Small offices and branch sites run their servers from a 1000 VA rack UPS. Its own batteries carry the load for a few minutes, often too few for an orderly shutdown. These users need a rackmount external battery pack that lengthens the running time. An IT technician fits it, not an electrician.

The UPS charges the pack at a steady 27.3 V, stops drawing at 21 V and needs no data from it. Its cable leaves the rear and ends in a genderless two-pole 50 A plug, 15.8 x 36.6 mm across, positive below. A further pack must be able to join the chain, and the chain must stay connected when one pack is switched off. The technician must see from the front whether the pack is on. The pack must protect itself against overload and short circuit. Worn energy storage is replaced on a bench with a screwdriver.

The racks have shelf angles on both sides to carry the weight.

| Target or limit | Value |
|---|---|
| Volume | 2,000 a year |
| Rack | IEC 60297, 19-inch, 2U: 482.6 mm wide, M6 fixings at 465.1 x 76.2 mm, 450 mm opening, 88.9 mm height |
| Depth behind the front posts, unplugged | at most 400 mm |
| Mass with mounting parts | at most 20 kg |
| Output | 24 V nominal, 800 W, up to 40 A |
| Added running time at 800 W, new | at least 8 minutes |
| Plug force at each outlet | 100 N in, 70 N out |
| Transport shock | 10 g, contents stay in place |
| Surroundings | 0 to 40 °C, IP20 |
| Cost to make, complete | at most €240; tooling at most €15,000 |

---

### What the UPS leaves to the pack

The UPS charges, inverts and cuts off at low voltage, so the pack needs no circuit board. It needs storage, protection, two outlets and a lamp. At 21 V, 800 W is 38 A, so I size the main path for the full 40 A. Eight minutes at 800 W takes 800 x 8/60 = 107 Wh.

### Lead batteries, lying down

Lithium iron phosphate would be lighter, but it needs cell monitoring, which adds cost. The steady 27.3 V is 2.275 V for each of twelve lead cells, a normal float voltage. I choose sealed 12 V 9 Ah batteries, a size that many suppliers make.

Two of them hold 216 Wh. They would have to give up half of that at 38 A, over four times their ampere-hour figure, and lead batteries lose much of their capacity at such rates. Four give 24 V, 18 Ah and 432 Wh.

Each battery is 151 x 65 x 94 mm, and 100 mm high over its tabs. Upright it is too tall for 2U. Four abreast on their sides, with terminals facing in pairs across 40 mm gaps, need 4 x 94 + 2 x 40 = 456 mm, but the walls are 442.6 mm apart inside. So they lie in two rows of two, terminals facing across one 40 mm gap. A 78 mm channel down the middle takes the wires. With the breaker and outlets behind the rows, the case is 346 mm deep.

### Two strings, each with a fuse

Parallel pairs joined in series would also give 24 V, but a failed battery would then be fed by its partner with no fuse between them. Instead each row is a series string, with a 25 A blade fuse in the link between its batteries. The strings meet at a two-pole 40 A DC breaker, which is both switch and protection.

Both outlets are wired to the breaker's other side, so the chain stays joined when this pack is off. But two packs can then send up to 2 x 40 = 80 A through one 50 A outlet without opening either breaker, enough to overheat it. Each outlet's positive lead therefore runs through a 50 A blade fuse of the large MAXI size. Its holder is tied to the floor between the connector and the side wall. The outlet leads are 10 mm² (40/10 = 4 A/mm²) and the string leads 6 mm² (20/6 = 3.3 A/mm²). The front lamp runs from the batteries through the breaker's auxiliary contact, with a 0.5 A fuse in each lead. It therefore shows this pack's own switch, whatever is plugged in.

### A case that opens at both ends

The breaker's terminal screws face the rear panel and lie behind it. In a box with fixed ends nobody could reach them. So the case is a tray, two screwed end panels and a lid, and the rear panel is wired on the bench.

DC01 steel sheet is cheap, folds well and takes spot welds. Tray, front panel and lid are 1.2 mm. Making the whole case of 2 mm sheet would add nearly 3 kg and use up almost all the mass allowance. Instead, four ribs 4 mm high stiffen the tray floor and carry the batteries.

The lid's rear lip is stepped down to bear under the rear panel's flange, so two M3 screws near the front are enough.

### Plug forces into the floor

Each connector is screwed to the side of an angle bracket, and its centre is 16.5 mm from the bracket's screws to the panel. A push of 100 N gives 1,650 N·mm there. In 2 mm sheet, 40 mm high less two 5.4 mm holes, that is 85 MPa. DC01 may yield at as little as 140 MPa, so I allow 120 in daily use. Sheet of 1.5 mm would reach 151 MPa.

The rear panel is 1.5 mm thick. Its 25 mm bottom flange slides over two studs in the floor and is held by nuts, so the force does not rest on the corner screws alone.

### Holding 10 kg of batteries at 10 g

Each battery pushes with 2.55 x 9.81 x 10 = 250 N. Straps over the rows would hold the batteries down, but only friction would stop them from sliding towards each other's terminals. I weld the stops in: a fence round each battery's base, and two spacers between the rows. A battery drops into a pocket of 152.5 x 95.5 mm, which also takes one that is 1 mm over size.

A flat clamp on each spacer presses foam on two batteries. The foam is 6 mm thick and squeezed to 4. The fence overlaps the base by 17 mm, so the base cannot swing up from under the clamp. The spacer's upright part stands 20.5 mm from the nearest post.

The spacer's lip takes the 250 N at its free edge. In 1.5 mm sheet, with a section modulus of 74.6 x 1.5²/6 = 28 mm³, it would see 172 MPa, over the 140 at which it may yield. So the spacers are of 2 mm sheet. The edge is then 19 mm below the middle of the top sheet, the modulus is 73.6 x 2²/6 = 49 mm³, and the lip sees 250 x 19/49 = 97 MPa.

### Into the rack and out again

The shelf angles carry the weight, and two 2 mm brackets fix the pack at the front. Their legs bring the width to 449 mm, or 449.4 with paint, so the bracket screws must lie below the surface. A tab between the rack fixings on each bracket lets the technician draw the pack out.

### Making 2,000 a year

Dedicated press tools for the case would break the tooling limit. Tray, end panels, breaker saddle and spacers are turret punched and folded. Lid, clamps, connector brackets and rack brackets are laser cut. Only the fence, at 8,000 a year, earns a compound die. Clinch nuts give threads in thin sheet. All the steel sheet pieces are powder coated, with threads masked, and the tray after welding. The foam pads are die cut.

Batteries, breaker, connectors, lamp, fuses, terminals and fasteners are bought.

### Order of assembly

1. Press nuts and studs into the tray, weld in fences and spacers, coat.
2. Stick on the floor pads and lay in the batteries.
3. Build and wire the rear panel; fit lamp and earth screw to the front panel; screw both on.
4. With the string fuses out, push on the insulated terminals and tie the wires.
5. Screw down the clamps, insert the fuses and close the lid.

The rack brackets are supplied loose.

### Check against the brief

- **Volume:** met by the choice of processes; only one steel piece needs its own press tool.
- **Rack:** met in height and fixings, with width 482.6 mm and slots at 465.1 x 76.2 mm. The fit between the posts isn't shown: 449.4 mm leaves 0.6 mm in the 450 mm opening for folding errors, so the drawings must limit them. Height is 87.35 mm over the lid screws, under 87.6 with paint.
- **Depth:** met, about 359 mm with the breaker handle at mid-swing.
- **Mass:** met. The pieces add up to about 16.7 kg with brackets. That is over my own budget of 15.6 kg, but well under the limit.
- **Output:** 24 V by layout, and the leads stay at or below 4 A/mm². Full load is to be tested.
- **Running time:** to be tested. 107 Wh is a quarter of the nominal energy.
- **Plug force:** to be tested. The rear panel is estimated at 120 MPa on the push, all that I allow, so the stress round its windows must be calculated before release.
- **Shock:** not yet met, and to be tested. The spacer's lip is estimated at 97 MPa, against the 140 at which it may yield. The fence's wings fail by estimate: sideways, 250 N about 15 mm up a 28 mm wide foot gives 250 x 15/(28 x 1.5²/6) = 357 MPa. These feet must first be made wider and thicker.
- **0 to 40 °C:** to be tested. An estimated 60 W for ten minutes is 36 kJ, about 4 K in the batteries. The breaker's 40 A must also be checked against its maker's derating for the heat inside the case.
- **IP20:** met. The largest opening, a notch at the lid's rear edge, is 15 x 10.7 mm, and a 12.5 mm probe does not pass.
- **Chain, lamp and battery change:** met, by the circuit and by a lid and clamps held with screws. The outlets have positive below, as the UPS plug needs. The lead to a further pack isn't in the model yet and must be added. Overload and short-circuit protection are to be tested, also in a chain: 80 A is only 1.6 times an outlet fuse's rating, so the test must show that it opens before the outlet overheats.
- **Cost:** not costed, the outlet fuses included; quotes must be set against the €240, and against the €15,000 for tooling. Common lead batteries, no electronics and almost no dedicated tools serve it.

Of these weak spots I accept only the saddle, the lid screws and the bracket screws; the others stay open. If one string fails, the other carries 33 to 40 A and its 25 A fuse may open within minutes; a failed-string warning must be added. The breaker's terminals are reached only by unscrewing its saddle. The lid screws stand 0.35 mm proud. The rack brackets take only the small DIN 965 screw head. A pack that is switched off still has live outlets if another pack is connected; they need a warning label. A blown outlet fuse parts the chain there, and no lamp shows it, so each needs an indicator.

design.py (build123d, millimetres) builds the pieces and their assembly, and ends with product, the parts list, where each made piece names the folder of its shop programs. Its other words: bodies: what moves as one, the first standing still; joins: how the copies of a body hold; joints: a tree, each at 0 in the pose drawn; holds_by: the pair that keeps a setting, or hand, or load; loose: taken away before the rest moves; flexible: thin and springy; stops: copies that meet at the end of a range; cables: drawn only; order: each copy with the way it comes from, and how far; show: about six seconds of the product at work; beside: lies by the product; in_place: wound, tied or threaded where it sits; yearly: how many are made in a year; spec: the ratings, loads, sizes and flows of such a product; turn: leaves its place by turning; tools: tool points with their payload. Part 1 of 2:

FILE: design.py
from math import atan, cos, degrees, radians, sin, tan

from build123d import *


# Case; y = 0 is the outside of the connector panel
WIDTH, DEPTH, HEIGHT = 445, 346, 87
T, MEDIUM, THICK, R = 1.2, 1.5, 2, 1.2  # three sheets, and the inside bend radius
CORNER_R = 3  # free corners of the small pieces
MID = HEIGHT / 2
WALL_H = HEIGHT - T  # the lid and the panels' top flanges lie on the walls
FLANGE = 16.5  # top and end flanges of the walls
TRAY_NEAR, TRAY_FAR = MEDIUM, DEPTH - T  # between the panels
SILL = 10  # far flange of the floor
CORNER_GAP = 2  # between an end flange and its neighbours
M3_CLEAR, M4_CLEAR, WASHER_T = 3.6, 4.8, 0.5
M3_NUT_HOLE, M4_NUT_HOLE = 4.2, 5.4  # for clinch nuts, which outlast their screws with 0.7 to 0.8 d of thread
STUD_D, STUD_L = 4, 8  # flush clinch studs in the floor
SCREW_X, SCREW_DZ = WIDTH / 2 - 8, 29  # corner screws
PANEL_FOOT = 0.5  # the front panel ends above the underside
TOE_L, TOE_W = 25, 439  # bottom flange of the connector panel; it takes the plugs' push and pull into the floor
TOE_STUD, TOE_SLOT, TOE_PLAY = (130, 17), 20, 1  # its open slots slide over two studs
REAR_RIM, FRONT_RIM = 10, 27  # top flanges of the panels
VENT_W, VENT_H, VENT_PITCH, VENT_COUNT, VENT_X = 4, 30, 10, 12, 115  # let battery gas out
LAMP_HOLE = 8.2  # in the middle of the front panel
EARTH_AT = (195, MID)

# Lid; its own origin is the middle of its underside
SEAM, LID_CORNER = 0.7, 1
LID_L = DEPTH - REAR_RIM - FRONT_RIM - 2 * SEAM
LID_Y = REAR_RIM + SEAM + LID_L / 2  # where it lies when closed
LIP_W, LIP_NOTCH, LIP_OUT = 376, 15, 7
RAMP_IN, RAMP_L, RAMP_ANGLE = 8, 7, 11.5  # steps the lip down by the sheet and its coats, so that it bears under the connector panel's flange
RELIEF_W, LIP_RELIEF, SKIRT_RELIEF = 2.5, 10, 5
SKIRT_H, SKIRT_IN = 10, 1  # turned-down far edge
LID_SCREW_Y = LID_L / 2 - 54
LID_HOLE, M3_SINK = 4, 5.6  # hole and 90 degree countersink for the cone of a DIN 965 M3 head
ASKEW_X, ASKEW_Y, ASKEW_TURN = -12, 293, 11.7

# Breaker: DIN 43880 housing, two modules, on its side; its own origin is the middle of its nose
BREAKER_L, BREAKER_D, POLE = 87, 65, 17.5
NOSE_L, NOSE_D, NOSE_OUT, RAIL_D = 45, 16, 1.5, 60
BREAKER_WINDOW = (46, 37)
PIVOT_D, HUB_R, HANDLE_L, HANDLE_SWING = 5.5, 6.5, 15, 60
ARM_T, ARM_W, FLAG_X = 4, 7, -12
RIVET_D, RIVET_PITCH, RIVETS_Y = 2.4, (50, 26), 40
TERMINAL_X, TERMINAL_D, TERMINAL_SIZE = 34, 42, 10  # cages for 25 mm2
AUX_L, AUX_W, AUX_CAGE = 12, 18, 5  # auxiliary contact on the end of the lower pole; it closes with the poles
RAIL_W, RAIL_T = 35, 1.5  # the saddle's back has the edges of an EN 60715 TH 35-15 rail
RAIL_PLAY, HOOK, CLIP = 0.2, 2, 0.8  # the fixed hook and the sprung clip reach behind the rail
HOOK_D = RAIL_D + RAIL_T + RAIL_PLAY
SADDLE_IN, SADDLE_H, SADDLE_DEEP = 37.2, 68, RAIL_D - NOSE_OUT - MEDIUM  # two modules of 18 seat on the rail within its play
SADDLE_W, SADDLE_STEP = 40, 8  # the feet are wider than the rail, for their nuts
SADDLE_SCREW_X, SADDLE_SCREW_Z = 12.5, 26.5

# Connectors: genderless two-pole 50 A housing, 48 x 36.6 x 15.8, fixing holes 19.1 apart
SOCKET_X, SOCKET_WINDOW = 101.5, (17.5, 39)
SOCKET_T, SOCKET_L, SOCKET_H, SOCKET_PITCH = 15.8, 48, 36.6, 15.9
SOCKET_HOLES_Y = (22, 41.1)
MATE_D, HOOD_T, BARREL_D, BARREL_L = 14, 1.3, 7.6, 18
BARREL_BORE = 4.5  # crimps on 10 mm2
GRIPS, GRIP_PITCH = 5, 4  # finger grooves
BRACKET_W, BRACKET_L, BRACKET_H = 16, 46, 40
BRACKET_SCREW_X, BRACKET_SCREW_Z = 16.5, 13

# Batteries: two rows lying on their sides, terminals facing
BATTERY_L, BATTERY_W, BATTERY_H, COVER_H = 151, 65, 94, 12
TAB_W, TAB_T = 6.35, 0.8  # F2 tab
TAB_TIP, TAB_L, TAB_RISE, TAB_Y, POST_T, POST_DEPTH = 12, 12, 5.6, 22.5, 3, 6
RECEPTACLE_L, RECEPTACLE_GRIP, RECEPTACLE_W, RECEPTACLE_T = 22, 8, 9.5, 5
BOOT_L, BOOT_T, PIGGYBACK = 16, 1, (-10, 0, 7)  # the boot covers blade and post; tip of a piggyback's spare tab
CHANNEL, ROW_GAP, ROWS_Y = 78, 40, 200
PLAY = 0.75  # on each side: a battery drops freely into its pocket, also when it is 1 mm over size
RIB_L, RIB_W, RIB_H, RIB_R, RIB_PITCH = 384, 16, 4, 4, 72  # stiffen the floor and carry the batteries
FLOOR_PAD_T, PAD_T, PAD_SQUEEZED, PAD_CORNER = 3, 6, 4, 1  # short pads are drawn free, and stay squeezed on a battery 1 mm under size
LONG_PAD, SHORT_PAD = (140, 16), (86, 12)
FENCE_H, FENCE_FOOT, WING_L, WING_LOW = 24, 15, 72, 6
WING_FOOT_L, WING_FOOT_Y = 28, PLAY + BATTERY_H / 2  # each wing is welded down under the battery, between two ribs
PEG_D, PEG_H, PEG_HOLE, PEG_OUT = 4, 0.7, 4.5, 10  # locate the feet of wings and spacers for welding
SPACER_X, SPACER_L, SPACER_LIP, SPACER_FOOT, SPACER_NUT_X = 125, 80, 20, 18, 26  # further from the posts than a battery can slip
CLAMP_X, CLAMP_L, CLAMP_LAP, CLAMP_TAIL = 88, 90, 13, 10
BRIDGE_L, BRIDGE_W, BRIDGE_H = 22, 4, RIB_H  # for cable ties
TIE_D, TIE_T, TIE_W = 11.6, 1, 2.5  # ties are drawn as round loops
HARNESS_X, STRING_FUSE_X, LAMP_FUSE_X, TIES_DY, BREAKER_TIE_Y = -28, -11, 12, 71, 67
BATTERY_X = (CHANNEL + BATTERY_L) / 2
BATTERY_Z = T + RIB_H + FLOOR_PAD_T + BATTERY_W / 2
BASE_DY = ROW_GAP / 2 + BATTERY_H
FENCE_DY, FENCE_IN = BASE_DY + PLAY, BATTERY_L + 2 * PLAY
SPACER_W, SPACER_H = ROW_GAP - 2 * PLAY, BATTERY_Z + BATTERY_W / 2 + PAD_SQUEEZED - T
LEG_W = SPACER_W - 2 * (R + THICK)
WING_PEG_X, SPACER_PEG_X = FENCE_IN / 2 + MEDIUM - PEG_OUT, SPACER_L / 2 + PEG_OUT

# Lamp, fuses and wires
LAMP_D, LAMP_L, LAMP_HEAD, LAMP_HEAD_H, LENS_D, LEAD_L = 8, 18, 10, 1.5, 5, 15
FUSE_D, FUSE_L, FUSE_GRIP = 10, 40, 8  # the lamp's in-line holders, tied by one half so that the other unscrews
HOLDER, HOLDER_CAP_H, HOLDER_NECK = (13, 28, 18), 12, 8  # a string's blade fuse holder, tied by one neck so that its cap comes off
OUTLET_HOLDER, OUTLET_CAP_H, OUTLET_FUSE_X, OUTLET_FUSE_Y = (18, 40, 28), 16, 165, 42  # an outlet's larger holder, tied likewise but lying across the case
MAIN, BRANCH, SIGNAL, LEAD = 5.6, 4.2, 2, 1.3  # over the insulation: 10 mm2 for 40 A, 6 mm2 for a string's 20 A, 0.75 mm2, and the lamp's own leads

# Rack brackets: IEC 60297 19-inch 2U, 482.6 over all, M6 slots 465.1 x 76.2; supplied loose
RACK_W, RACK_HOLES, RACK_SLOT = 482.6, (465.1, 76.2), (9.5, 6.8)
EAR_L, EAR_REACH = 98, (RACK_W - WIDTH) / 2
EAR_SCREWS_Y, EAR_SCREWS_Z = (51, 87), (-29.5, 15.5)  # from the front face, from half height
EAR_HOLE, M4_SINK = 5.8, 8.6  # hole and countersink for DIN 965 M4, whose head of 7.5 x 2.2 lies 0.1 under the face
PULL_L, PULL_H, PULL_RELIEF = 25, 44, 4.5  # tab between the rack screws, by which the pack is drawn out
LOOSE_Y, LOOSE_EARS_X, LOOSE_SCREWS_X, LOOSE_PITCH = DEPTH + 20, (-10, 130), (55, 70), 15

SIDES = (-1, 1)
X, Y, Z = Vector(1, 0, 0), Vector(0, 1, 0), Vector(0, 0, 1)
CORNER_SCREWS = [(i * SCREW_X, MID + k * SCREW_DZ) for i in SIDES for k in SIDES]
SADDLE_SCREWS = [(i * SADDLE_SCREW_X, k * SADDLE_SCREW_Z) for i in SIDES for k in SIDES]
PANEL_SCREWS = [(x, MID + z) for x, z in SADDLE_SCREWS] + [(i * SOCKET_X + BRACKET_SCREW_X, MID + k * BRACKET_SCREW_Z) for i in SIDES for k in SIDES]
BRACKET_M4 = [(BRACKET_SCREW_X - SOCKET_T / 2, k * BRACKET_SCREW_Z) for k in SIDES]
BRACKET_M3 = [y - MEDIUM for y in SOCKET_HOLES_Y]
VENTS_X = [i * VENT_X + (n - (VENT_COUNT - 1) / 2) * VENT_PITCH for i in SIDES for n in range(VENT_COUNT)]
ROW_MIDDLES = [ROWS_Y + j * (BASE_DY - BATTERY_H / 2) for j in SIDES]
RIBS_Y = [y + j * RIB_PITCH / 2 for y in ROW_MIDDLES for j in SIDES]
PEGS = [(i * BATTERY_X + k * WING_PEG_X, ROWS_Y + j * (FENCE_DY - WING_FOOT_Y)) for j in SIDES for i in SIDES for k in SIDES] + [
    (i * SPACER_X + k * SPACER_PEG_X, ROWS_Y) for i in SIDES for k in SIDES]
BRIDGES = [(HARNESS_X, BREAKER_TIE_Y), (HARNESS_X, ROWS_Y - TIES_DY)] + [(x, ROWS_Y + j * TIES_DY) for x in (STRING_FUSE_X, LAMP_FUSE_X) for j in SIDES]
OUTLET_BRIDGES = [(i * (OUTLET_FUSE_X - (OUTLET_HOLDER[1] + HOLDER_NECK) / 2), OUTLET_FUSE_Y) for i in SIDES]  # these run along x
CLAMP_HOLES = [(SPACER_X - CLAMP_X + k * SPACER_NUT_X, 0) for k in SIDES]
TOE_STUDS = [(i * TOE_STUD[0], TOE_STUD[1]) for i in SIDES]
AUX_CAGES = [(-(BREAKER_L - AUX_CAGE) / 2 - AUX_L, NOSE_D + AUX_W / 2 + k * AUX_W / 4, -POLE / 2) for k in SIDES]
TOE_SLOT_Y = TOE_STUD[1] - TOE_PLAY + (TOE_SLOT - M4_CLEAR) / 2
EAR_HOLES = [(y, k * z) for y in EAR_SCREWS_Y for z in EAR_SCREWS_Z for k in SIDES]  # mirrored: one bracket fits both sides
# Seats of the clinch nuts, on the inside of each sheet
TRAY_NUTS = [Plane((x, y, z), z_dir=way) for y, way in ((TRAY_NEAR + T, Y), (TRAY_FAR - T, -Y)) for x, z in CORNER_SCREWS] + [
    Plane((i * (WIDTH / 2 - T), DEPTH - y, MID + z), z_dir=-i * X) for i in SIDES for y in EAR_SCREWS_Y for z in EAR_SCREWS_Z]
LID_NUTS = [Plane((i * SCREW_X, LID_Y + LID_SCREW_Y, WALL_H - T), z_dir=-Z) for i in SIDES]
SADDLE_NUTS = [Plane((x, RAIL_T, z), z_dir=Y) for x, z in SADDLE_SCREWS]
BRACKET_NUTS = [Plane((x, THICK, z), z_dir=Y) for x, z in BRACKET_M4]
SPACER_NUTS = [Plane((k * SPACER_NUT_X, 0, SPACER_H - THICK), z_dir=-Z) for k in SIDES]
EARTH_NUTS = [Plane((EARTH_AT[0], T, EARTH_AT[1]), z_dir=Y)]
UP, DOWN = (Align.CENTER, Align.CENTER, Align.MIN), (Align.CENTER, Align.CENTER, Align.MAX)


def folded(*points, t=T):
    """Section of a sheet along its middle line, bent at each corner."""
    with BuildSketch() as section:
        with BuildLine():
            FilletPolyline(*points, radius=R + t / 2)
        trace(line_width=t)
    return section.sketch


def nut_holes(seats, d=M4_NUT_HOLE, t=T):
    with Locations(*seats):
        Hole(d / 2, t)


def make_tray():
    wall, top = WIDTH / 2 - T / 2, WALL_H - T / 2
    near, far = TRAY_NEAR + T / 2, TRAY_FAR - T / 2
    inner, bend = WIDTH / 2 - FLANGE, R + T
    with BuildPart() as tray:
        with BuildSketch(Plane.XZ.offset(-TRAY_NEAR - bend)):
            add(folded((-inner, top), (-wall, top), (-wall, T / 2), (wall, T / 2), (wall, top), (inner, top)))
        extrude(amount=-(TRAY_FAR - TRAY_NEAR - 2 * bend))
        with BuildSketch(Plane.XY.offset(bend + CORNER_GAP)):  # end flanges of the walls
            for i in SIDES:
                add(folded((i * inner, near), (i * wall, near), (i * wall, far), (i * inner, far)))
        extrude(amount=WALL_H - 2 * (bend + CORNER_GAP))
        with BuildSketch(Plane.YZ):  # sill
            add(folded((DEPTH / 2, T / 2), (far, T / 2), (far, SILL)))
        extrude(amount=inner - CORNER_GAP, both=True)
        for level, width, mode in ((T, BRIDGE_W, Mode.ADD), (0, BRIDGE_W + 0.1, Mode.SUBTRACT)):  # bridges, sheared along both sides
            with BuildSketch(*[Plane((x, y, level), x_dir=Y, z_dir=X) for x, y in BRIDGES], *[Plane((x, y, level), x_dir=X, z_dir=-Y) for x, y in OUTLET_BRIDGES]):
                Trapezoid(BRIDGE_L, BRIDGE_H, 45, align=(Align.CENTER, Align.MIN))
            extrude(amount=width / 2, both=True, mode=mode)
        for level, mode in ((T, Mode.ADD), (0, Mode.SUBTRACT)):  # ribs and pegs: upper face, then underside
            with BuildSketch(Plane.XY.offset(level)):
                with Locations(*[(0, y) for y in RIBS_Y]):
                    RectangleRounded(RIB_L + 2 * RIB_H, RIB_W + 2 * RIB_H, RIB_R + RIB_H)
            extrude(amount=RIB_H, taper=45, mode=mode)
            with Locations(*[(x, y, level) for x, y in PEGS]):
                Cylinder(PEG_D / 2, PEG_H, align=UP, mode=mode)
        with Locations(*TOE_STUDS):
            Cylinder(STUD_D / 2, T, align=UP, mode=Mode.SUBTRACT)
        nut_holes(TRAY_NUTS)
        nut_holes(LID_NUTS, M3_NUT_HOLE)
    return tray.part


def make_connector_panel():
    face, toe, top = MEDIUM / 2, T + MEDIUM / 2, WALL_H + MEDIUM / 2
    with BuildPart() as panel:
        with BuildSketch(Plane.YZ):
            add(folded((TOE_L, toe), (face, toe), (face, top), (REAR_RIM, top), t=MEDIUM))
        extrude(amount=WIDTH / 2, both=True)
        with BuildSketch(Plane.XY.offset(T)):  # the bottom flange goes in between the walls
            with Locations((0, R + MEDIUM + TOE_L / 2)):
                Rectangle(WIDTH, TOE_L)
                Rectangle(TOE_W, TOE_L, mode=Mode.SUBTRACT)
            with Locations(*[(x, TOE_SLOT_Y) for x, _ in TOE_STUDS]):
                SlotOverall(TOE_SLOT, M4_CLEAR, rotation=90)
        extrude(amount=MEDIUM, mode=Mode.SUBTRACT)
        with BuildSketch(Plane.XZ):
            with Locations((0, MID)):
                Rectangle(*BREAKER_WINDOW)
            with Locations((-SOCKET_X, MID), (SOCKET_X, MID)):
                Rectangle(*SOCKET_WINDOW)
            with Locations(*CORNER_SCREWS, *PANEL_SCREWS):
                Circle(M4_CLEAR / 2)
        extrude(amount=-MEDIUM, mode=Mode.SUBTRACT)
    return panel.part


def make_front_panel():
    with BuildPart() as panel:
        with BuildSketch(Plane.YZ):
            add(folded((T / 2, PANEL_FOOT), (T / 2, HEIGHT - T / 2), (FRONT_RIM, HEIGHT - T / 2)))
        extrude(amount=WIDTH / 2, both=True)
        with BuildSketch(Plane.XZ):
            with Locations(*CORNER_SCREWS):
                Circle(M4_CLEAR / 2)
            with Locations(*[(x, MID) for x in VENTS_X]):
                SlotOverall(VENT_H, VENT_W, rotation=90)
            with Locations((0, MID)):
                Circle(LAMP_HOLE / 2)
        extrude(amount=-T, mode=Mode.SUBTRACT)
        nut_holes(EARTH_NUTS)
    return panel.part


def lid_reliefs():
    """Round-ended slots beside the lip and the skirt."""
    for j, depth in ((-1, LIP_RELIEF), (1, SKIRT_RELIEF)):
        with Locations(*[(i * (LIP_W + RELIEF_W) / 2, j * LID_L / 2) for i in SIDES]):
            SlotOverall(2 * depth, RELIEF_W, rotation=90, mode=Mode.SUBTRACT)


def make_lid():
    near, far = -LID_L / 2, LID_L / 2
    ramp_end = (near + RAMP_IN - RAMP_L * cos(radians(RAMP_ANGLE)), T / 2 - RAMP_L * sin(radians(RAMP_ANGLE)))
    skirt = far - SKIRT_IN - T / 2
    with BuildPart() as lid:
        with BuildSketch(Plane.YZ):
            add(folded((near - LIP_OUT, ramp_end[1]), ramp_end, (near + RAMP_IN, T / 2), (skirt, T / 2), (skirt, T - SKIRT_H)))
        extrude(amount=LIP_W / 2, both=True)
        with BuildSketch():  # flat margins that lie on the walls
            RectangleRounded(WIDTH, LID_L, LID_CORNER)
            Rectangle(LIP_W, LID_L, mode=Mode.SUBTRACT)
            lid_reliefs()
        extrude(amount=T)
        with Locations((0, near)):
            Box(LIP_NOTCH, 2 * LIP_RELIEF, SKIRT_H, mode=Mode.SUBTRACT)
        with Locations(*[(i * SCREW_X, LID_SCREW_Y, T) for i in SIDES]):
            CounterSinkHole(LID_HOLE / 2, M3_SINK / 2, counter_sink_angle=90)
    return lid.part


def make_breaker_saddle():
    foot, back, leg = RAIL_T / 2, SADDLE_DEEP + RAIL_T / 2, (SADDLE_IN + RAIL_T) / 2
    with BuildPart() as saddle:
        with BuildSketch(Plane.YZ):
            add(folded((foot, -SADDLE_H / 2), (foot, -leg), (back, -leg), (back, leg), (foot, leg), (foot, SADDLE_H / 2), t=RAIL_T))
        extrude(amount=SADDLE_W / 2, both=True)
        with BuildSketch():
            with Locations((0, SADDLE_STEP + SADDLE_DEEP / 2)):
                Rectangle(SADDLE_W, SADDLE_DEEP)
                Rectangle(RAIL_W, SADDLE_DEEP, mode=Mode.SUBTRACT)
        extrude(amount=SADDLE_H / 2, both=True, mode=Mode.SUBTRACT)
        nut_holes(SADDLE_NUTS, t=RAIL_T)
    return saddle.part


def make_connector_bracket():
    """Its origin is the heel, between panel and connector."""
    with BuildPart() as bracket:
        with BuildSketch():
            add(folded((BRACKET_W, THICK / 2), (THICK / 2, THICK / 2), (THICK / 2, BRACKET_L), t=THICK))
        extrude(amount=BRACKET_H / 2, both=True)
        fillet(bracket.edges().filter_by(Axis.X).group_by(Axis.Y)[-1] + bracket.edges().filter_by(Axis.Y).group_by(Axis.X)[-1], CORNER_R)
        nut_holes(BRACKET_NUTS, t=THICK)
        with Locations(*[Plane((0, y, 0), z_dir=(-1, 0, 0)) for y in BRACKET_M3]):
            Hole(M3_CLEAR / 2, THICK)
    return bracket.part


def make_battery_fence():
    wing, half = (FENCE_IN + MEDIUM) / 2, MEDIUM / 2
    with BuildPart() as fence:
        with BuildSketch(Plane.YZ):
            add(folded((-FENCE_FOOT, half), (-half, half), (-half, FENCE_H), t=MEDIUM))
        extrude(amount=FENCE_IN / 2 - R, both=True)
        with BuildSketch(Plane.XY.offset(WING_LOW)):  # the wings pass over the ribs
            add(folded((-wing, WING_L), (-wing, -half), (wing, -half), (wing, WING_L), t=MEDIUM))
        extrude(amount=FENCE_H - WING_LOW)
        with BuildSketch(Plane.XZ.offset(-WING_FOOT_Y)):
            for i in SIDES:
                add(folded((i * wing, FENCE_H), (i * wing, half), (i * (wing + half - FENCE_FOOT), half), t=MEDIUM))
        extrude(amount=WING_FOOT_L / 2, both=True)
        upright = fence.edges().filter_by(Axis.Z)
        toes = upright.group_by(Axis.Y)[0] + upright.filter_by_position(Axis.X, FENCE_FOOT / 2 - wing, wing - FENCE_FOOT / 2)
        fillet(toes + fence.edges().filter_by(Axis.X).group_by(Axis.Y)[-1], CORNER_R)
        with Locations(*[(i * WING_PEG_X, WING_FOOT_Y) for i in SIDES]):
            Hole(PEG_HOLE / 2)
    return fence.part


def make_battery_spacer():
    """Stands between the rows. Its lips stop the batteries' upper edges, and its height sets the squeeze of the clamp's pads."""
    leg, lip, toe = (SPACER_L - THICK) / 2, (SPACER_W - THICK) / 2, SPACER_L / 2 + SPACER_FOOT
    foot, top = THICK / 2, SPACER_H - THICK / 2
    with BuildPart() as spacer:
        with BuildSketch(Plane.XZ):
            add(folded((-toe, foot), (-leg, foot), (-leg, top), (leg, top), (leg, foot), (toe, foot), t=THICK))
        extrude(amount=LEG_W / 2, both=True)
        with BuildSketch(Plane.YZ):
            add(folded((-lip, SPACER_H - SPACER_LIP), (-lip, top), (lip, top), (lip, SPACER_H - SPACER_LIP), t=THICK))
        extrude(amount=SPACER_L / 2 - R - THICK, both=True)
        nut_holes(SPACER_NUTS, t=THICK)
        with Locations(*[(k * SPACER_PEG_X, 0) for k in SIDES]):
            Hole(PEG_HOLE / 2)
    return spacer.part


def make_battery_clamp():
    """Lies above two batteries and presses their terminal ends down. A base can't swing up from under it: its lower edge jams on the fence."""
    side, tail = ROW_GAP / 2 + CLAMP_LAP, CLAMP_HOLES[1][0] + CLAMP_TAIL
    with BuildPart() as clamp:
        with BuildSketch() as outline:
            Polygon((-CLAMP_L / 2, -side), (CLAMP_L / 2, -side), (tail, -CLAMP_TAIL), (tail, CLAMP_TAIL), (CLAMP_L / 2, side), (-CLAMP_L / 2, side), align=None)
            fillet(outline.vertices(), CORNER_R)
            with Locations(*CLAMP_HOLES):
                Circle(M4_CLEAR / 2, mode=Mode.SUBTRACT)
        extrude(amount=THICK)
    return clamp.part

def ear_cutouts(tip):
    """The rack slots, and round-ended reliefs beside the pull tab, in an ear that ends at x = tip."""
    with Locations(*[(tip - (RACK_W - RACK_HOLES[0]) / 2, k * RACK_HOLES[1] / 2) for k in SIDES]):
        SlotOverall(*RACK_SLOT, mode=Mode.SUBTRACT)
    with Locations(*[(tip, k * (PULL_H + THICK) / 2) for k in SIDES]):
        SlotOverall(2 * PULL_RELIEF, THICK, mode=Mode.SUBTRACT)

def make_rack_bracket():
    """x runs out from the tray's wall, y = 0 is the front face."""
    half, root = THICK / 2, R + THICK
    with BuildPart() as ear:
        with BuildSketch():
            add(folded((half, -EAR_L), (half, -half), (root + half, -half), t=THICK))
        extrude(amount=HEIGHT / 2, both=True)
        with BuildSketch():  # pull tab
            add(folded((root, -half), (EAR_REACH - half, -half), (EAR_REACH - half, PULL_L), t=THICK))
        extrude(amount=PULL_H / 2, both=True)
        ends = ear.edges().filter_by(Axis.X).group_by(Axis.Y)
        fillet(ends[0] + ends[-1], CORNER_R)
        with BuildSketch(Plane.XZ) as flange:
            with Locations((root, 0)):
                Rectangle(EAR_REACH - root, HEIGHT, align=(Align.MIN, Align.CENTER))
            fillet(flange.vertices().group_by(Axis.X)[-1], CORNER_R)
            with Locations((EAR_REACH, 0)):
                Rectangle(2 * root, PULL_H, mode=Mode.SUBTRACT)
            ear_cutouts(EAR_REACH)
        extrude(amount=THICK)
        with Locations(*[Plane((THICK, -y, z), z_dir=(1, 0, 0)) for y, z in EAR_HOLES]):
            CounterSinkHole(EAR_HOLE / 2, M4_SINK / 2, THICK, counter_sink_angle=90)
    return ear.part


def make_pad(size, t=PAD_T):
    with BuildPart() as pad:
        with BuildSketch():
            RectangleRounded(*size, PAD_CORNER)
        extrude(amount=t)
    return pad.part


# Bought parts


def make_battery():
    with BuildPart() as battery:
        with BuildSketch():
            outline = RectangleRounded(BATTERY_L, BATTERY_W, 3)
        extrude(amount=BATTERY_H)
        fillet(battery.edges().group_by(Axis.Z)[0], 1.5)
        with BuildSketch(Plane.XY.offset(BATTERY_H - COVER_H)):  # seam of the bonded cover
            add(outline)
            RectangleRounded(BATTERY_L - 1, BATTERY_W - 1, 2.5, mode=Mode.SUBTRACT)
        extrude(amount=0.8, mode=Mode.SUBTRACT)
        with BuildSketch():  # rim of the base
            RectangleRounded(BATTERY_L - 8, BATTERY_W - 8, 2)
            RectangleRounded(BATTERY_L - 10, BATTERY_W - 10, 1, mode=Mode.SUBTRACT)
        extrude(amount=0.5, mode=Mode.SUBTRACT)
        with Locations(*[(TAB_TIP + TAB_L - BATTERY_L / 2, k * TAB_Y, BATTERY_H) for k in SIDES]):
            Box(POST_T, TAB_W, POST_DEPTH, align=DOWN, mode=Mode.SUBTRACT)
    return battery.part


def make_battery_tab():
    """Its origin is the middle of the blade's tip."""
    with BuildPart() as tab:
        with Locations((TAB_L / 2, 0)):
            Box(TAB_L, TAB_W, TAB_T)
        with Locations((TAB_L, 0, TAB_T / 2)):
            Box(POST_T, TAB_W, TAB_T / 2 + TAB_RISE + POST_DEPTH, align=DOWN)
    return tab.part


def make_receptacle(wire_d, boot=False, piggyback=False):
    """Its origin is the tip of the tab that it grips."""
    bore, back = wire_d + 0.3, (Align.MIN, Align.CENTER, Align.MAX)
    with BuildPart() as receptacle:
        with Locations((-2, 0, RECEPTACLE_T / 2)):
            Box((BOOT_L if boot else RECEPTACLE_GRIP) + 2, RECEPTACLE_W, RECEPTACLE_T / 2 + TAB_RISE - 0.2 if boot else RECEPTACLE_T, align=back)
        fillet(receptacle.edges().filter_by(Axis.X).group_by(Axis.Z)[-1], 1.5)
        with BuildSketch(Plane.YZ.offset(-2)):  # crimp barrel
            Circle(bore / 2 + 0.8)
            Circle(bore / 2, mode=Mode.SUBTRACT)
        extrude(amount=RECEPTACLE_GRIP + 2 - RECEPTACLE_L)
        with Locations((RECEPTACLE_GRIP / 2, 0)):
            Box(RECEPTACLE_GRIP, TAB_W, TAB_T - 0.05, mode=Mode.SUBTRACT)  # its jaws spring open on the tab
        if boot:
            with Locations((RECEPTACLE_GRIP, 0, RECEPTACLE_T / 2 - BOOT_T)):
                Box(BOOT_L, RECEPTACLE_W - 2 * BOOT_T, RECEPTACLE_T + TAB_RISE, align=back, mode=Mode.SUBTRACT)
        if piggyback:
            with Locations(Pos(PIGGYBACK) * Pos(0, 0, TAB_T / 2)):
                Box(RECEPTACLE_GRIP + 1, TAB_W, TAB_T, align=back)
                with Locations((RECEPTACLE_GRIP + 0.5, 0)):
                    Box(1.5, TAB_W, PIGGYBACK[2] - 1.5, align=back)
    return receptacle.part


def handle_outline(turn=0):
    """Hub and arm of one pole, about the pivot; off at 0."""
    with BuildSketch() as outline:
        Circle(HUB_R)
        Rectangle(ARM_T, HANDLE_L, rotation=turn - HANDLE_SWING / 2, align=(Align.CENTER, Align.MAX))
    return outline.sketch


def make_breaker():
    groove, poles = RAIL_W / 2 + RAIL_PLAY, [k * POLE / 2 for k in SIDES]
    with BuildPart() as breaker:
        with BuildSketch():
            with Locations((0, NOSE_D)):
                RectangleRounded(BREAKER_L, BREAKER_D - NOSE_D, 2, align=(Align.CENTER, Align.MIN))
            Rectangle(NOSE_L, NOSE_D, align=(Align.CENTER, Align.MIN))
            with Locations((0, PIVOT_D)):
                Circle(HUB_R + 2)
            Polygon((-BREAKER_L, HOOK_D), (-groove, HOOK_D), (-groove, RAIL_D), (groove, RAIL_D), (groove, HOOK_D), (groove - HOOK, HOOK_D),
                    (groove, BREAKER_D), (-BREAKER_L, BREAKER_D), align=None, mode=Mode.SUBTRACT)  # rail groove, fixed hook, room for the clip
            with Locations((0, RIVETS_Y)), GridLocations(*RIVET_PITCH, 2, 2):
                Circle(RIVET_D / 2, mode=Mode.SUBTRACT)
        extrude(amount=POLE, both=True)
        with BuildSketch(*[Plane((0, PIVOT_D, z)) for z in poles]):  # the ends of these slots stop the handle
            Circle(HUB_R + 0.1)
            add(handle_outline(0))
            add(handle_outline(HANDLE_SWING))
            Rectangle(2 * ARM_T, HANDLE_L, align=(Align.CENTER, Align.MAX))
        extrude(amount=ARM_W / 2 + 0.1, both=True, mode=Mode.SUBTRACT)
        with Locations((-BREAKER_L / 2 - AUX_L, NOSE_D, -POLE)):
            Box(AUX_L + 2, AUX_W, POLE, align=Align.MIN)
        with Locations(*AUX_CAGES):
            Box(AUX_CAGE, AUX_CAGE, AUX_CAGE, mode=Mode.SUBTRACT)
        with Locations(*[(FLAG_X, 0, z) for z in poles]):  # contact position windows
            Box(2.5, 10, 4.5, mode=Mode.SUBTRACT)
        for i in SIDES:
            with Locations(*[(i * TERMINAL_X, TERMINAL_D, z) for z in poles]):
                Box(TERMINAL_SIZE, TERMINAL_SIZE, TERMINAL_SIZE, mode=Mode.SUBTRACT)
                Cylinder(3.2, TERMINAL_D, rotation=(90, 0, 0), align=UP, mode=Mode.SUBTRACT)
                with Locations((i * TERMINAL_SIZE, 0)):
                    Box(TERMINAL_SIZE, 9, 9, mode=Mode.SUBTRACT)
    return breaker.part


def make_breaker_handle():
    with BuildPart() as handle:
        with BuildSketch(*[Plane.XY.offset(k * POLE / 2) for k in SIDES]):
            add(handle_outline())
        extrude(amount=ARM_W / 2, both=True)
        with BuildSketch():  # bar that ties both poles
            with PolarLocations(HANDLE_L, 1, -90 - HANDLE_SWING / 2):
                RectangleRounded(7, 6, 2)
        extrude(amount=POLE - 1, both=True)
    return handle.part


def make_breaker_clip():
    nose, tail, rail = CLIP - RAIL_W / 2, -BREAKER_L / 2, RAIL_D + RAIL_T
    with BuildPart() as clip:
        with BuildSketch():
            Polygon((tail, HOOK_D), (nose - CLIP, HOOK_D), (nose - CLIP, rail), (nose, rail), (nose - 3, BREAKER_D), (tail + 10, BREAKER_D), (tail + 8, BREAKER_D + 2), (tail, BREAKER_D + 2), align=None)
        extrude(amount=POLE - 2, both=True)
    return clip.part


def make_breaker_terminal():
    with BuildPart() as terminal:
        Box(TERMINAL_SIZE, TERMINAL_SIZE, TERMINAL_SIZE)
        Cylinder(3, 16, rotation=(90, 0, 0), align=UP)  # clamping screw
        with Locations((0, -16)):
            Box(1, 3, 6, mode=Mode.SUBTRACT)
        Box(TERMINAL_SIZE, 7, 7, mode=Mode.SUBTRACT)
    return terminal.part


def make_auxiliary_terminal():
    with BuildPart() as terminal:
        Box(AUX_CAGE, AUX_CAGE, AUX_CAGE)
        Cylinder(SIGNAL / 2, AUX_CAGE, rotation=(0, 90, 0), mode=Mode.SUBTRACT)
    return terminal.part


def make_connector():
    """Its mating face is y = 0: two noses on the left go into the hood of a like housing, turned over. The contacts' springs are inside"""
    poles, nose_h, nose_t = [(0, k * SOCKET_PITCH / 2) for k in SIDES], 14, SOCKET_T / 2 - HOOD_T - 0.2
    with BuildPart() as housing:
        with BuildSketch(Plane.XZ):
            RectangleRounded(SOCKET_T, SOCKET_H, 2)
        extrude(amount=-SOCKET_L)
        with BuildSketch(Plane.XZ):  # mouth
            RectangleRounded(SOCKET_T - 2 * HOOD_T, SOCKET_H - 2 * HOOD_T, 1.5)
            Rectangle(SOCKET_T, SOCKET_H, align=(Align.MAX, Align.CENTER))
        extrude(amount=-MATE_D, mode=Mode.SUBTRACT)
        with BuildSketch(Plane.XZ):  # noses and key
            RectangleRounded(2 * nose_t, SOCKET_H - 2 * HOOD_T - 0.4, 1.5)
            Rectangle(SOCKET_T, SOCKET_H, align=(Align.MIN, Align.CENTER), mode=Mode.SUBTRACT)
            with Locations(*poles):
                RectangleRounded(2 * nose_t - 2 * HOOD_T, nose_h - 3, 2.5, mode=Mode.SUBTRACT)
            Polygon((SOCKET_T / 2 - HOOD_T, 2), (nose_t - 1.5, 0), (SOCKET_T / 2 - HOOD_T, -2), align=None)
            Polygon((-nose_t, -2.2), (-nose_t + 1.8, 0), (-nose_t, 2.2), align=None, mode=Mode.SUBTRACT)
        extrude(amount=-MATE_D)
        with BuildSketch(Plane.XZ.offset(-MATE_D)):
            with Locations(*poles):
                Circle(BARREL_D / 2)
        extrude(amount=MATE_D - SOCKET_L, mode=Mode.SUBTRACT)
        with Locations(*[Plane((0, y, 0), z_dir=(1, 0, 0)) for y in SOCKET_HOLES_Y]):
            Hole(M3_CLEAR / 2)
        with Locations(*[(0, SOCKET_L - (n + 1) * GRIP_PITCH, k * SOCKET_H / 2) for n in range(GRIPS) for k in SIDES]):
            Box(SOCKET_T, GRIP_PITCH / 2, 1.6, mode=Mode.SUBTRACT)
    return housing.part


def make_connector_contact():
    with BuildPart() as contact:
        with BuildSketch():  # blade with its domed tip
            with Locations((-1.2, 3)):
                Rectangle(2, SOCKET_L - BARREL_L - 3, align=(Align.CENTER, Align.MIN))
            with Locations((-1.2, 5)):
                Ellipse(1.8, 3.5)
        extrude(amount=3, both=True)
        with BuildSketch(Plane.XZ.offset(BARREL_L - SOCKET_L)):
            Circle(BARREL_D / 2)
        extrude(amount=-BARREL_L)
        with BuildSketch(Plane.XZ.offset(-SOCKET_L)):
            Circle(BARREL_BORE / 2)
        extrude(amount=BARREL_L - 4, mode=Mode.SUBTRACT)
    return contact.part


def make_lamp():
    with BuildPart() as lamp:
        Cylinder(LAMP_HEAD / 2, LAMP_HEAD_H, align=UP)
        chamfer(lamp.edges().group_by(Axis.Z)[-1], 0.35 * LAMP_HEAD_H)
        Cylinder(LAMP_D / 2, LAMP_L, align=DOWN)
        chamfer(lamp.edges().group_by(Axis.Z)[0], 0.4)
        with Locations((0, 0, -2)):
            Cylinder(LENS_D / 2, LAMP_HEAD_H + 2, align=UP, mode=Mode.SUBTRACT)
    return lamp.part


def make_lamp_lens():
    with BuildPart() as lens:
        with Locations((0, 0, -2)):
            Cylinder(LENS_D / 2 - 0.03, LAMP_HEAD_H + 3, align=UP)
        fillet(lens.edges().group_by(Axis.Z)[-1], 0.95)
    return lens.part


def make_lamp_nut():
    with BuildPart() as nut:
        with BuildSketch(Plane.XY.offset(-2)):
            RegularPolygon(LAMP_HEAD / 2, 6, major_radius=False)
            Circle(LAMP_D / 2 + 0.03, mode=Mode.SUBTRACT)
        extrude(amount=-2)
    return nut.part


def make_lamp_leads():
    with BuildPart() as leads:
        with Locations(*[(i * LAMP_D / 5, 0, -LAMP_L) for i in SIDES]):
            Cylinder(LEAD / 2, LEAD_L, align=DOWN)
    return leads.part


def make_fuse_holder():
    with BuildPart() as holder:
        Cylinder(FUSE_D / 2, FUSE_L, align=UP)
        chamfer(holder.edges().filter_by(GeomType.CIRCLE), 2)
        with BuildSketch(Plane.XY.offset(FUSE_L / 2)):  # seam of the two halves
            Circle(FUSE_D / 2)
            Circle(FUSE_D / 2 - 1, mode=Mode.SUBTRACT)
        extrude(amount=0.5, mode=Mode.SUBTRACT)
    return holder.part


def make_blade_fuse(size, cap_h):
    """Its leads run along y, through the origin."""
    width, length, height = size
    with BuildPart() as holder:
        with BuildSketch(Plane.XY.offset(-FUSE_D / 2)):
            RectangleRounded(width, length, 2)
        extrude(amount=height)
        with BuildSketch(Plane.XY.offset(height - FUSE_D / 2)):  # cap over the fuse
            RectangleRounded(width - 2, length - 2, 2)
        extrude(amount=cap_h, taper=3)
        Cylinder(FUSE_D / 2, length + 2 * HOLDER_NECK, rotation=(90, 0, 0))
    return holder.part


def make_clinch_nut(d, shank_d, body_d, height):
    with BuildPart() as nut:
        Cylinder(body_d / 2, height, align=UP)
        Cylinder(shank_d / 2, 0.9, align=DOWN)
        Hole(d / 2)
    return nut.part


def make_nut(d, flats, height, ring_h=0):
    with BuildPart() as nut:
        with BuildSketch():
            RegularPolygon(flats / 2, 6, major_radius=False)
        extrude(amount=height)
        Cylinder(0.47 * flats, height + ring_h, align=UP)  # holds a lock nut's nylon ring
        Hole(d / 2)
    return nut.part


def make_plain_washer():
    with BuildPart() as washer:
        Cylinder(3.5, WASHER_T, align=UP)
        Hole(1.6)
    return washer.part


def make_toothed_washer():
    with BuildPart() as washer:
        with BuildSketch():
            Circle(4)
            Circle(2.15, mode=Mode.SUBTRACT)
            with PolarLocations(4, 8):
                Rectangle(2, 1, mode=Mode.SUBTRACT)
        extrude(amount=WASHER_T)
    return washer.part


def cross_recess(d, top):
    with Locations((0, 0, top)):
        Box(d, d / 4, d, mode=Mode.SUBTRACT)
        Box(d / 4, d, d, mode=Mode.SUBTRACT)


def make_pan_screw(d, length, head_d, head_h):
    with BuildPart() as screw:
        Cylinder(head_d / 2, head_h, align=UP)
        fillet(screw.edges().group_by(Axis.Z)[-1], head_h / 2)
        Cylinder(d / 2, length, align=DOWN)
        cross_recess(d, head_h)
    return screw.part


def make_sunk_screw(d, length, head_d, head_h):
    with BuildPart() as screw:
        Cone(d / 2, d / 2 + head_h, head_h, align=DOWN)
        Cylinder(head_d / 2, head_h, align=DOWN, mode=Mode.INTERSECT)
        Cylinder(d / 2, length, align=DOWN)
        cross_recess(0.8 * d, 0)
    return screw.part


def make_stud():
    """Its head lies flush in the sheet and is left out"""
    with BuildPart() as stud:
        Cylinder(STUD_D / 2, STUD_L, align=UP)
    return stud.part


def make_cable_tie():
    with BuildPart() as tie:
        with BuildSketch(Plane.XZ):
            Circle(TIE_D / 2 + TIE_T)
            Circle(TIE_D / 2, mode=Mode.SUBTRACT)
        extrude(amount=TIE_W / 2, both=True)
        with Locations((0, 0, TIE_D / 2)):
            Box(5, 4.7, 3.6, align=UP)
    return tie.part


# Places
FRONT = Pos(0, DEPTH, 0) * Rot(0, 0, 180)
OUTWARD = Rot(90, 0, 0)  # a screw's head toward -y
BREAKER, SADDLE = Pos(0, -NOSE_OUT, MID), Pos(0, MEDIUM, MID)
LAMP = FRONT * Pos(0, 0, MID) * OUTWARD
EARTH = FRONT * Pos(EARTH_AT[0], 0, EARTH_AT[1]) * OUTWARD
QUARTERS = [(i, j) for j in SIDES for i in SIDES]  # near left, near right, far left, far right
BATTERIES = [Pos(i * BATTERY_X, ROWS_Y + j * BASE_DY, BATTERY_Z) * Rot(0, 90 - 90 * i, 0) * Rot(90 * j, 0, 0) for i, j in QUARTERS]
TABS = [place * Pos(TAB_TIP - BATTERY_L / 2, k * TAB_Y, BATTERY_H + TAB_RISE) for place in BATTERIES for k in SIDES]  # plus, minus
FENCES = [Pos(i * BATTERY_X, ROWS_Y + j * FENCE_DY, T) * Rot(0, 0, 90 + 90 * j) for i, j in QUARTERS]
TAPS = (1, 4)  # the lamp's supply leaves the near left minus and the far left plus
PLAIN = [n for n in range(len(TABS)) if n not in TAPS]
SPARE_TABS = [TABS[n] * Pos(PIGGYBACK) for n in TAPS]
SPACERS = [Pos(i * SPACER_X, ROWS_Y, T) for i in SIDES]
CLAMPS = [Pos(i * CLAMP_X, ROWS_Y, T + SPACER_H) * Rot(0, 0, 90 - 90 * i) for i in SIDES]
SOCKETS = [Pos(i * SOCKET_X, 0, MID) for i in SIDES]
BRACKETS = [place * Pos(SOCKET_T / 2, MEDIUM) for place in SOCKETS]
SOCKET_SEATS = [place * Pos(-SOCKET_T / 2, y) * Rot(0, -90, 0) for place in SOCKETS for y in SOCKET_HOLES_Y]
CONTACTS = [place * Pos(0, 0, k * SOCKET_PITCH / 2) for place in SOCKETS for k in SIDES]  # plus below, minus above
TERMINALS = [BREAKER * Pos(i * TERMINAL_X, TERMINAL_D, k * POLE / 2) for i in SIDES for k in SIDES]
TIED_Z = T + BRIDGE_H + FUSE_D / 2  # middle of what lies tied on a bridge
STRING_FUSES = [Pos(STRING_FUSE_X, ROWS_Y + j * (TIES_DY - (HOLDER[1] + HOLDER_NECK) / 2), TIED_Z) for j in SIDES]
OUTLET_FUSES = [Pos(i * OUTLET_FUSE_X, OUTLET_FUSE_Y, TIED_Z) * Rot(0, 0, 90) for i in SIDES]
LAMP_FUSES = [Pos(LAMP_FUSE_X, ROWS_Y + j * (TIES_DY + FUSE_GRIP), TIED_Z) * Rot(90 * j, 0, 0) for j in SIDES]
SCREW_SEATS = [Pos(x, 0, z) * OUTWARD for x, z in CORNER_SCREWS + PANEL_SCREWS] + [FRONT * Pos(x, 0, z) * OUTWARD for x, z in CORNER_SCREWS]
STUD_SEATS = [Pos(x, y, T + MEDIUM) for x, y in TOE_STUDS]
CLAMP_SEATS = [place * Pos(x, y, THICK) for place in CLAMPS for x, y in CLAMP_HOLES]
ON_WASHER = Pos(0, 0, WASHER_T)
CLINCH_NUTS = [(owner, place * seat.location) for owner, place, seats in (
    ("Tray-1", Pos(), TRAY_NUTS), ("Breaker saddle-1", SADDLE, SADDLE_NUTS), ("Connector bracket-1", BRACKETS[0], BRACKET_NUTS),
    ("Connector bracket-2", BRACKETS[1], BRACKET_NUTS), ("Front panel-1", FRONT, EARTH_NUTS),
    ("Battery spacer-1", SPACERS[0], SPACER_NUTS), ("Battery spacer-2", SPACERS[1], SPACER_NUTS)) for seat in seats]
LID_EDGE_X = ASKEW_X - WIDTH / 2 / cos(radians(ASKEW_TURN))
LID_TOUCH_Y = ASKEW_Y - (FLANGE - WIDTH / 2 - LID_EDGE_X) / tan(radians(ASKEW_TURN))
LID_TILT = degrees(atan(T / (DEPTH - FRONT_RIM - LID_TOUCH_Y)))
LID = Pos(0, DEPTH - FRONT_RIM, HEIGHT) * Rot(LID_TILT, 0, 0) * Pos(ASKEW_X, ASKEW_Y - DEPTH + FRONT_RIM) * Rot(0, 0, ASKEW_TURN)

if __name__ == "__main__":
    battery, tab, fuse_holder = make_battery(), make_battery_tab(), make_fuse_holder()
    string_fuse, outlet_fuse = make_blade_fuse(HOLDER, HOLDER_CAP_H), make_blade_fuse(OUTLET_HOLDER, OUTLET_CAP_H)
    receptacle, piggyback, lamp_receptacle = make_receptacle(BRANCH, boot=True), make_receptacle(BRANCH, boot=True, piggyback=True), make_receptacle(SIGNAL)
    fence, spacer, clamp, ear = make_battery_fence(), make_battery_spacer(), make_battery_clamp(), make_rack_bracket()
    long_pad, short_pad, tie, stud, aux_terminal = make_pad(LONG_PAD, FLOOR_PAD_T), make_pad(SHORT_PAD), make_cable_tie(), make_stud(), make_auxiliary_terminal()
    connector, contact, bracket, terminal = make_connector(), make_connector_contact(), make_connector_bracket(), make_breaker_terminal()
    screw, socket_screw = make_pan_screw(4, 8, 8, 3.1), make_pan_screw(3, 25, 5.6, 2.4)
    lid_screw, ear_screw = make_sunk_screw(3, 6, 5.6, 1.65), make_sunk_screw(4, 8, 7.5, 2.2)

    clinch_nut, lid_nut = make_clinch_nut(4, M4_NUT_HOLE, 7.9, 2), make_clinch_nut(3, M3_NUT_HOLE, 6.3, 1.5)
    nut, lock_nut, toothed, plain = make_nut(4, 7, 3.2), make_nut(3, 5.5, 2.4, 1.6), make_toothed_washer(), make_plain_washer()
    assembly = Compound(children=[
        Pos() * make_tray(),  # Tray-1
        Pos() * make_connector_panel(),  # Connector panel-1
        FRONT * make_front_panel(),  # Front panel-1
        LID * make_lid(),  # Lid-1
        *[place * clinch_nut for _, place in CLINCH_NUTS],  # Clinch nut
        *[seat.location * lid_nut for seat in LID_NUTS],  # Lid nut

        *[place * ON_WASHER * screw for place in SCREW_SEATS],  # Panel screw
        *[place * toothed for place in SCREW_SEATS + STUD_SEATS + CLAMP_SEATS + [EARTH]],  # Toothed washer
        *[Pos(x, y) * stud for x, y in TOE_STUDS],  # Stud
        *[place * ON_WASHER * nut for place in STUD_SEATS],  # Stud nut
        SADDLE * make_breaker_saddle(),  # Breaker saddle-1
        BREAKER * make_breaker(),  # Breaker-1
        BREAKER * make_breaker_clip(),  # Breaker clip-1
        BREAKER * Pos(0, PIVOT_D) * make_breaker_handle(),  # Breaker handle-1
        *[place * terminal for place in TERMINALS],  # Breaker terminal
        *[BREAKER * Pos(at) * aux_terminal for at in AUX_CAGES],  # Auxiliary terminal
        *[place * connector for place in SOCKETS],  # Connector
        *[place * contact for place in CONTACTS],  # Connector contact
        *[place * bracket for place in BRACKETS],  # Connector bracket
        *[place * plain for place in SOCKET_SEATS],  # Connector washer
        *[place * ON_WASHER * socket_screw for place in SOCKET_SEATS],  # Connector screw
        *[place * Pos(0, 0, -SOCKET_T - THICK) * Rot(180, 0, 0) * lock_nut for place in SOCKET_SEATS],  # Connector nut
        *[place * fence for place in FENCES],  # Battery fence
        *[Pos(i * BATTERY_X, y, T + RIB_H) * long_pad for y in RIBS_Y for i in SIDES],  # Long pad
        *[place * spacer for place in SPACERS],  # Battery spacer
        *[place * battery for place in BATTERIES],  # Battery
        *[place * tab for place in TABS],  # Battery tab
        *[TABS[n] * receptacle for n in PLAIN],  # Receptacle
        *[TABS[n] * piggyback for n in TAPS],  # Piggyback receptacle
        *[place * lamp_receptacle for place in SPARE_TABS],  # Lamp receptacle
        *[place * clamp for place in CLAMPS],  # Battery clamp
        *[place * Pos(0, j * (ROW_GAP / 2 + CLAMP_LAP - SHORT_PAD[1] / 2), -PAD_T) * short_pad for place in CLAMPS for j in SIDES],  # Short pad
        *[place * ON_WASHER * screw for place in CLAMP_SEATS],  # Clamp screw
        *[place * string_fuse for place in STRING_FUSES],  # String fuse
        *[place * outlet_fuse for place in OUTLET_FUSES],  # Outlet fuse
        *[place * fuse_holder for place in LAMP_FUSES],  # Fuse holder
        *[Pos(x, y, TIED_Z + (FUSE_D - TIE_D) / 2) * Rot(0, 0, turn) * tie for turn, bridges in ((0, BRIDGES), (90, OUTLET_BRIDGES)) for x, y in bridges],  # Cable tie
        LAMP * make_lamp(),  # Lamp-1
        LAMP * make_lamp_lens(),  # Lamp lens-1
        LAMP * make_lamp_leads(),  # Lamp leads-1
        LAMP * Pos(0, 0, 2 - T) * make_lamp_nut(),  # Lamp nut-1
        EARTH * ON_WASHER * screw,  # Earth screw-1
        *[Pos(x, LOOSE_Y + EAR_L) * Rot(0, -90, 0) * ear for x in LOOSE_EARS_X],  # Rack bracket
        *[Pos(x, LOOSE_Y + n * LOOSE_PITCH) * Rot(180, 0, 0) * ear_screw for x in LOOSE_SCREWS_X for n in range(1, 5)],  # Bracket screw
        *[Pos(x, LOOSE_Y) * Rot(180, 0, 0) * lid_screw for x in LOOSE_SCREWS_X],  # Lid screw
    ])


def copies(name, *numbers):
    return [f"{name}-{n}" for n in numbers]


def every(name, count):
    return copies(name, *range(1, count + 1))


def steel(folder):
    return {"folder": folder, "material": "steel DC01", "finish": "black paint"}  # the paint is a powder coat


def foam(folder):
    return {"folder": folder, "material": "foam", "finish": "black foam"}


def press_nuts(piece):
    return [{"put": [f"Clinch nut-{n}"], "from": place.z_axis.direction, "travel": 25} for n, (owner, place) in enumerate(CLINCH_NUTS, 1) if owner == piece]


def fasten(name, numbers, way, washers_from=0):
    """Toothed washers, then the screws or nuts on them."""
    return [{"put": copies("Toothed washer", *[washers_from + n for n in numbers]), "from": way, "travel": 20}, {"put": copies(name, *numbers), "from": way, "travel": 20}]


def thread(d, pitch, start, end, male):
    return {"male": male, "d": d, "pitch": pitch, "from": [0, 0, start], "to": [0, 0, end]}


def wire(d, colour, *route):
    return {"d": d, "finish": f"{colour} plastic", "through": [["case", list(point), list(way)] for point, way in route]}


def tied(turn, r=2.5):
    """A wire's way through both ties of the harness, toward the breaker."""
    return [((x + r * cos(radians(turn)), y, TIED_Z + r * sin(radians(turn))), -Y) for x, y in BRIDGES[1::-1]]


CRIMP = Pos(RECEPTACLE_GRIP - RECEPTACLE_L + 4, 0)
NL_PLUS, NL_MINUS, NR_PLUS, NR_MINUS, FL_PLUS, FL_MINUS, FR_PLUS, FR_MINUS, TAP_MINUS, TAP_PLUS = [(place * CRIMP).position for place in TABS + SPARE_TABS]
OUT_PLUS, OUT_MINUS, IN_PLUS, IN_MINUS = [place.position for place in TERMINALS]
AUX_IN, AUX_OUT = [(BREAKER * Pos(at)).position for at in AUX_CAGES]
LEFT_PLUS, LEFT_MINUS, RIGHT_PLUS, RIGHT_MINUS = [(place * Pos(0, SOCKET_L - 4)).position for place in CONTACTS]
LAMP_PLUS, LAMP_MINUS = [(LAMP * Pos(-i * LAMP_D / 5, 0, -LAMP_L - LEAD_L)).position for i in SIDES]
LOW, HIGH, NECK_END = OUT_PLUS.Z, OUT_MINUS.Z, (HOLDER[1] / 2 + HOLDER_NECK) * Y
NEAR_FUSE, FAR_FUSE = [place.position for place in STRING_FUSES]
LEFT_FUSE, RIGHT_FUSE = [place.position for place in OUTLET_FUSES]
OUTLET_END = (OUTLET_HOLDER[1] / 2 + HOLDER_NECK) * X
(MINUS_FUSE_IN, MINUS_FUSE_OUT), (PLUS_FUSE_IN, PLUS_FUSE_OUT) = [((place * Pos(0, 0, FUSE_L)).position, place.position) for place in LAMP_FUSES]
# Each cage of the breaker takes two like wires in one twin ferrule; ferrules, and the splices on the lamp's leads, are left out
cables = [
    # each row is a 24 V string, with its fuse in the link between its two batteries
    *[link for left, fuse, right, j in ((NL_PLUS, NEAR_FUSE, NR_MINUS, -1), (FL_MINUS, FAR_FUSE, FR_PLUS, 1)) for link in (
        wire(BRANCH, "black", (left, X), ((-16, ROWS_Y + j * 10, 28), (1, 0.3 * j, 0)), (fuse - j * NECK_END, j * Y)),
        wire(BRANCH, "black", (fuse + j * NECK_END, j * Y), ((7, ROWS_Y + j * 94, 8), X), ((24, ROWS_Y + j * 74, 10), -j * Y), ((24, ROWS_Y + j * 32, 15), -j * Y), (right, X)))],
    # both strings to the breaker, which puts them in parallel
    wire(BRANCH, "red", (NR_PLUS, -X), ((9, 170, 52), (-0.3, -1, -0.2)), ((4, 125, 45), -Y), ((28, 80, LOW + 2), (1, -0.4, -0.1)), ((58, 56, LOW), -Y), (IN_PLUS + 10 * X, -X), (IN_PLUS, -X)),
    *[wire(BRANCH, colour, (start, way), (drop, (0, -1, -0.6)), *tied(turn), ((0, y, 10), X), ((48, y - 6, 12), (1, 0, 0.2)), ((x, y - 6, end.Z - 14), Z), (end + 10 * X, -X), (end, -X))
      for colour, start, way, drop, turn, x, y, end in (("red", FL_PLUS, X, (-15, 192, 46), 330, 62, 50, IN_PLUS),
                                                        ("black", NL_MINUS, X, (-31, 170, 44), 210, 72, 39, IN_MINUS),
                                                        ("black", FR_MINUS, -X, (-22, 170, 54), 90, 68, 44.5, IN_MINUS))],
    # breaker to both connectors, or to the outlet fuses in their positive leads
    wire(MAIN, "black", (OUT_MINUS, -X), (OUT_MINUS - 10 * X, -X), ((-64, 58, HIGH + 3), (-0.6, 1, 0)), ((-84, 70, HIGH + 3), -X), (LEFT_MINUS + 6 * Y, -Y), (LEFT_MINUS, -Y)),
    wire(MAIN, "red", (OUT_PLUS, -X), (OUT_PLUS - 10 * X, -X), ((-80, 50, 20), (-1, 0, -0.5)), (LEFT_FUSE + OUTLET_END, -X)),
    *[wire(MAIN, colour, (start, -X), (start - 10 * X, -X), ((-54, 58, z - 5), Y), ((-30, y, z - 2), X), ((40, y, z), X), ((78, 68, end.Z - 6), X), *rest)
      for colour, start, end, y, z, rest in (("red", OUT_PLUS, RIGHT_PLUS, 71, LOW + 15, [(RIGHT_FUSE - OUTLET_END, X)]),
                                             ("black", OUT_MINUS, RIGHT_MINUS, 76, HIGH + 3, [(RIGHT_MINUS + 6 * Y, -Y), (RIGHT_MINUS, -Y)]))],
    # outlet fuses to the connectors, turning back beside the side walls
    *[wire(MAIN, "red", (fuse + i * OUTLET_END, i * X), ((i * 209, 58, 14), (0, 1, 0.2)), ((i * 193, 74, 20), -i * X), ((i * 124, 71, 35), -i * X), (end + 6 * Y, -Y), (end, -Y))
      for i, fuse, end in ((-1, LEFT_FUSE, LEFT_PLUS), (1, RIGHT_FUSE, RIGHT_PLUS))],
    # the lamp hangs on the batteries' side, through a fuse in each lead and the auxiliary contact, so it is dark whenever the breaker is open
    wire(SIGNAL, "red", (TAP_PLUS, X), ((LAMP_FUSE_X, 218, 35), -Z), (PLUS_FUSE_IN, Y)),
    wire(SIGNAL, "red", (PLUS_FUSE_OUT, Y), ((2, 296, 28), (0, 0.6, 1)), (LAMP_PLUS, Y)),
    wire(SIGNAL, "black", (LAMP_MINUS, -Y), ((-14, 298, 24), (-1, -0.6, -0.8)), ((HARNESS_X, 265, 7), -Y), ((HARNESS_X, ROWS_Y, 7), -Y), *tied(270, 3.9), ((-37, 50, 6), (-1, -0.8, 0)), ((-66, 32, 26), Z), (AUX_OUT, X)),
    wire(SIGNAL, "black", (AUX_IN, -X), ((-70, 24, 22), -Z), ((-28, 52, 21), (1, 1, 0)), (tied(30, 3.9)[1][0], Y), ((-8, 98, 15), (1, 1, 0)), (MINUS_FUSE_OUT, Y)),
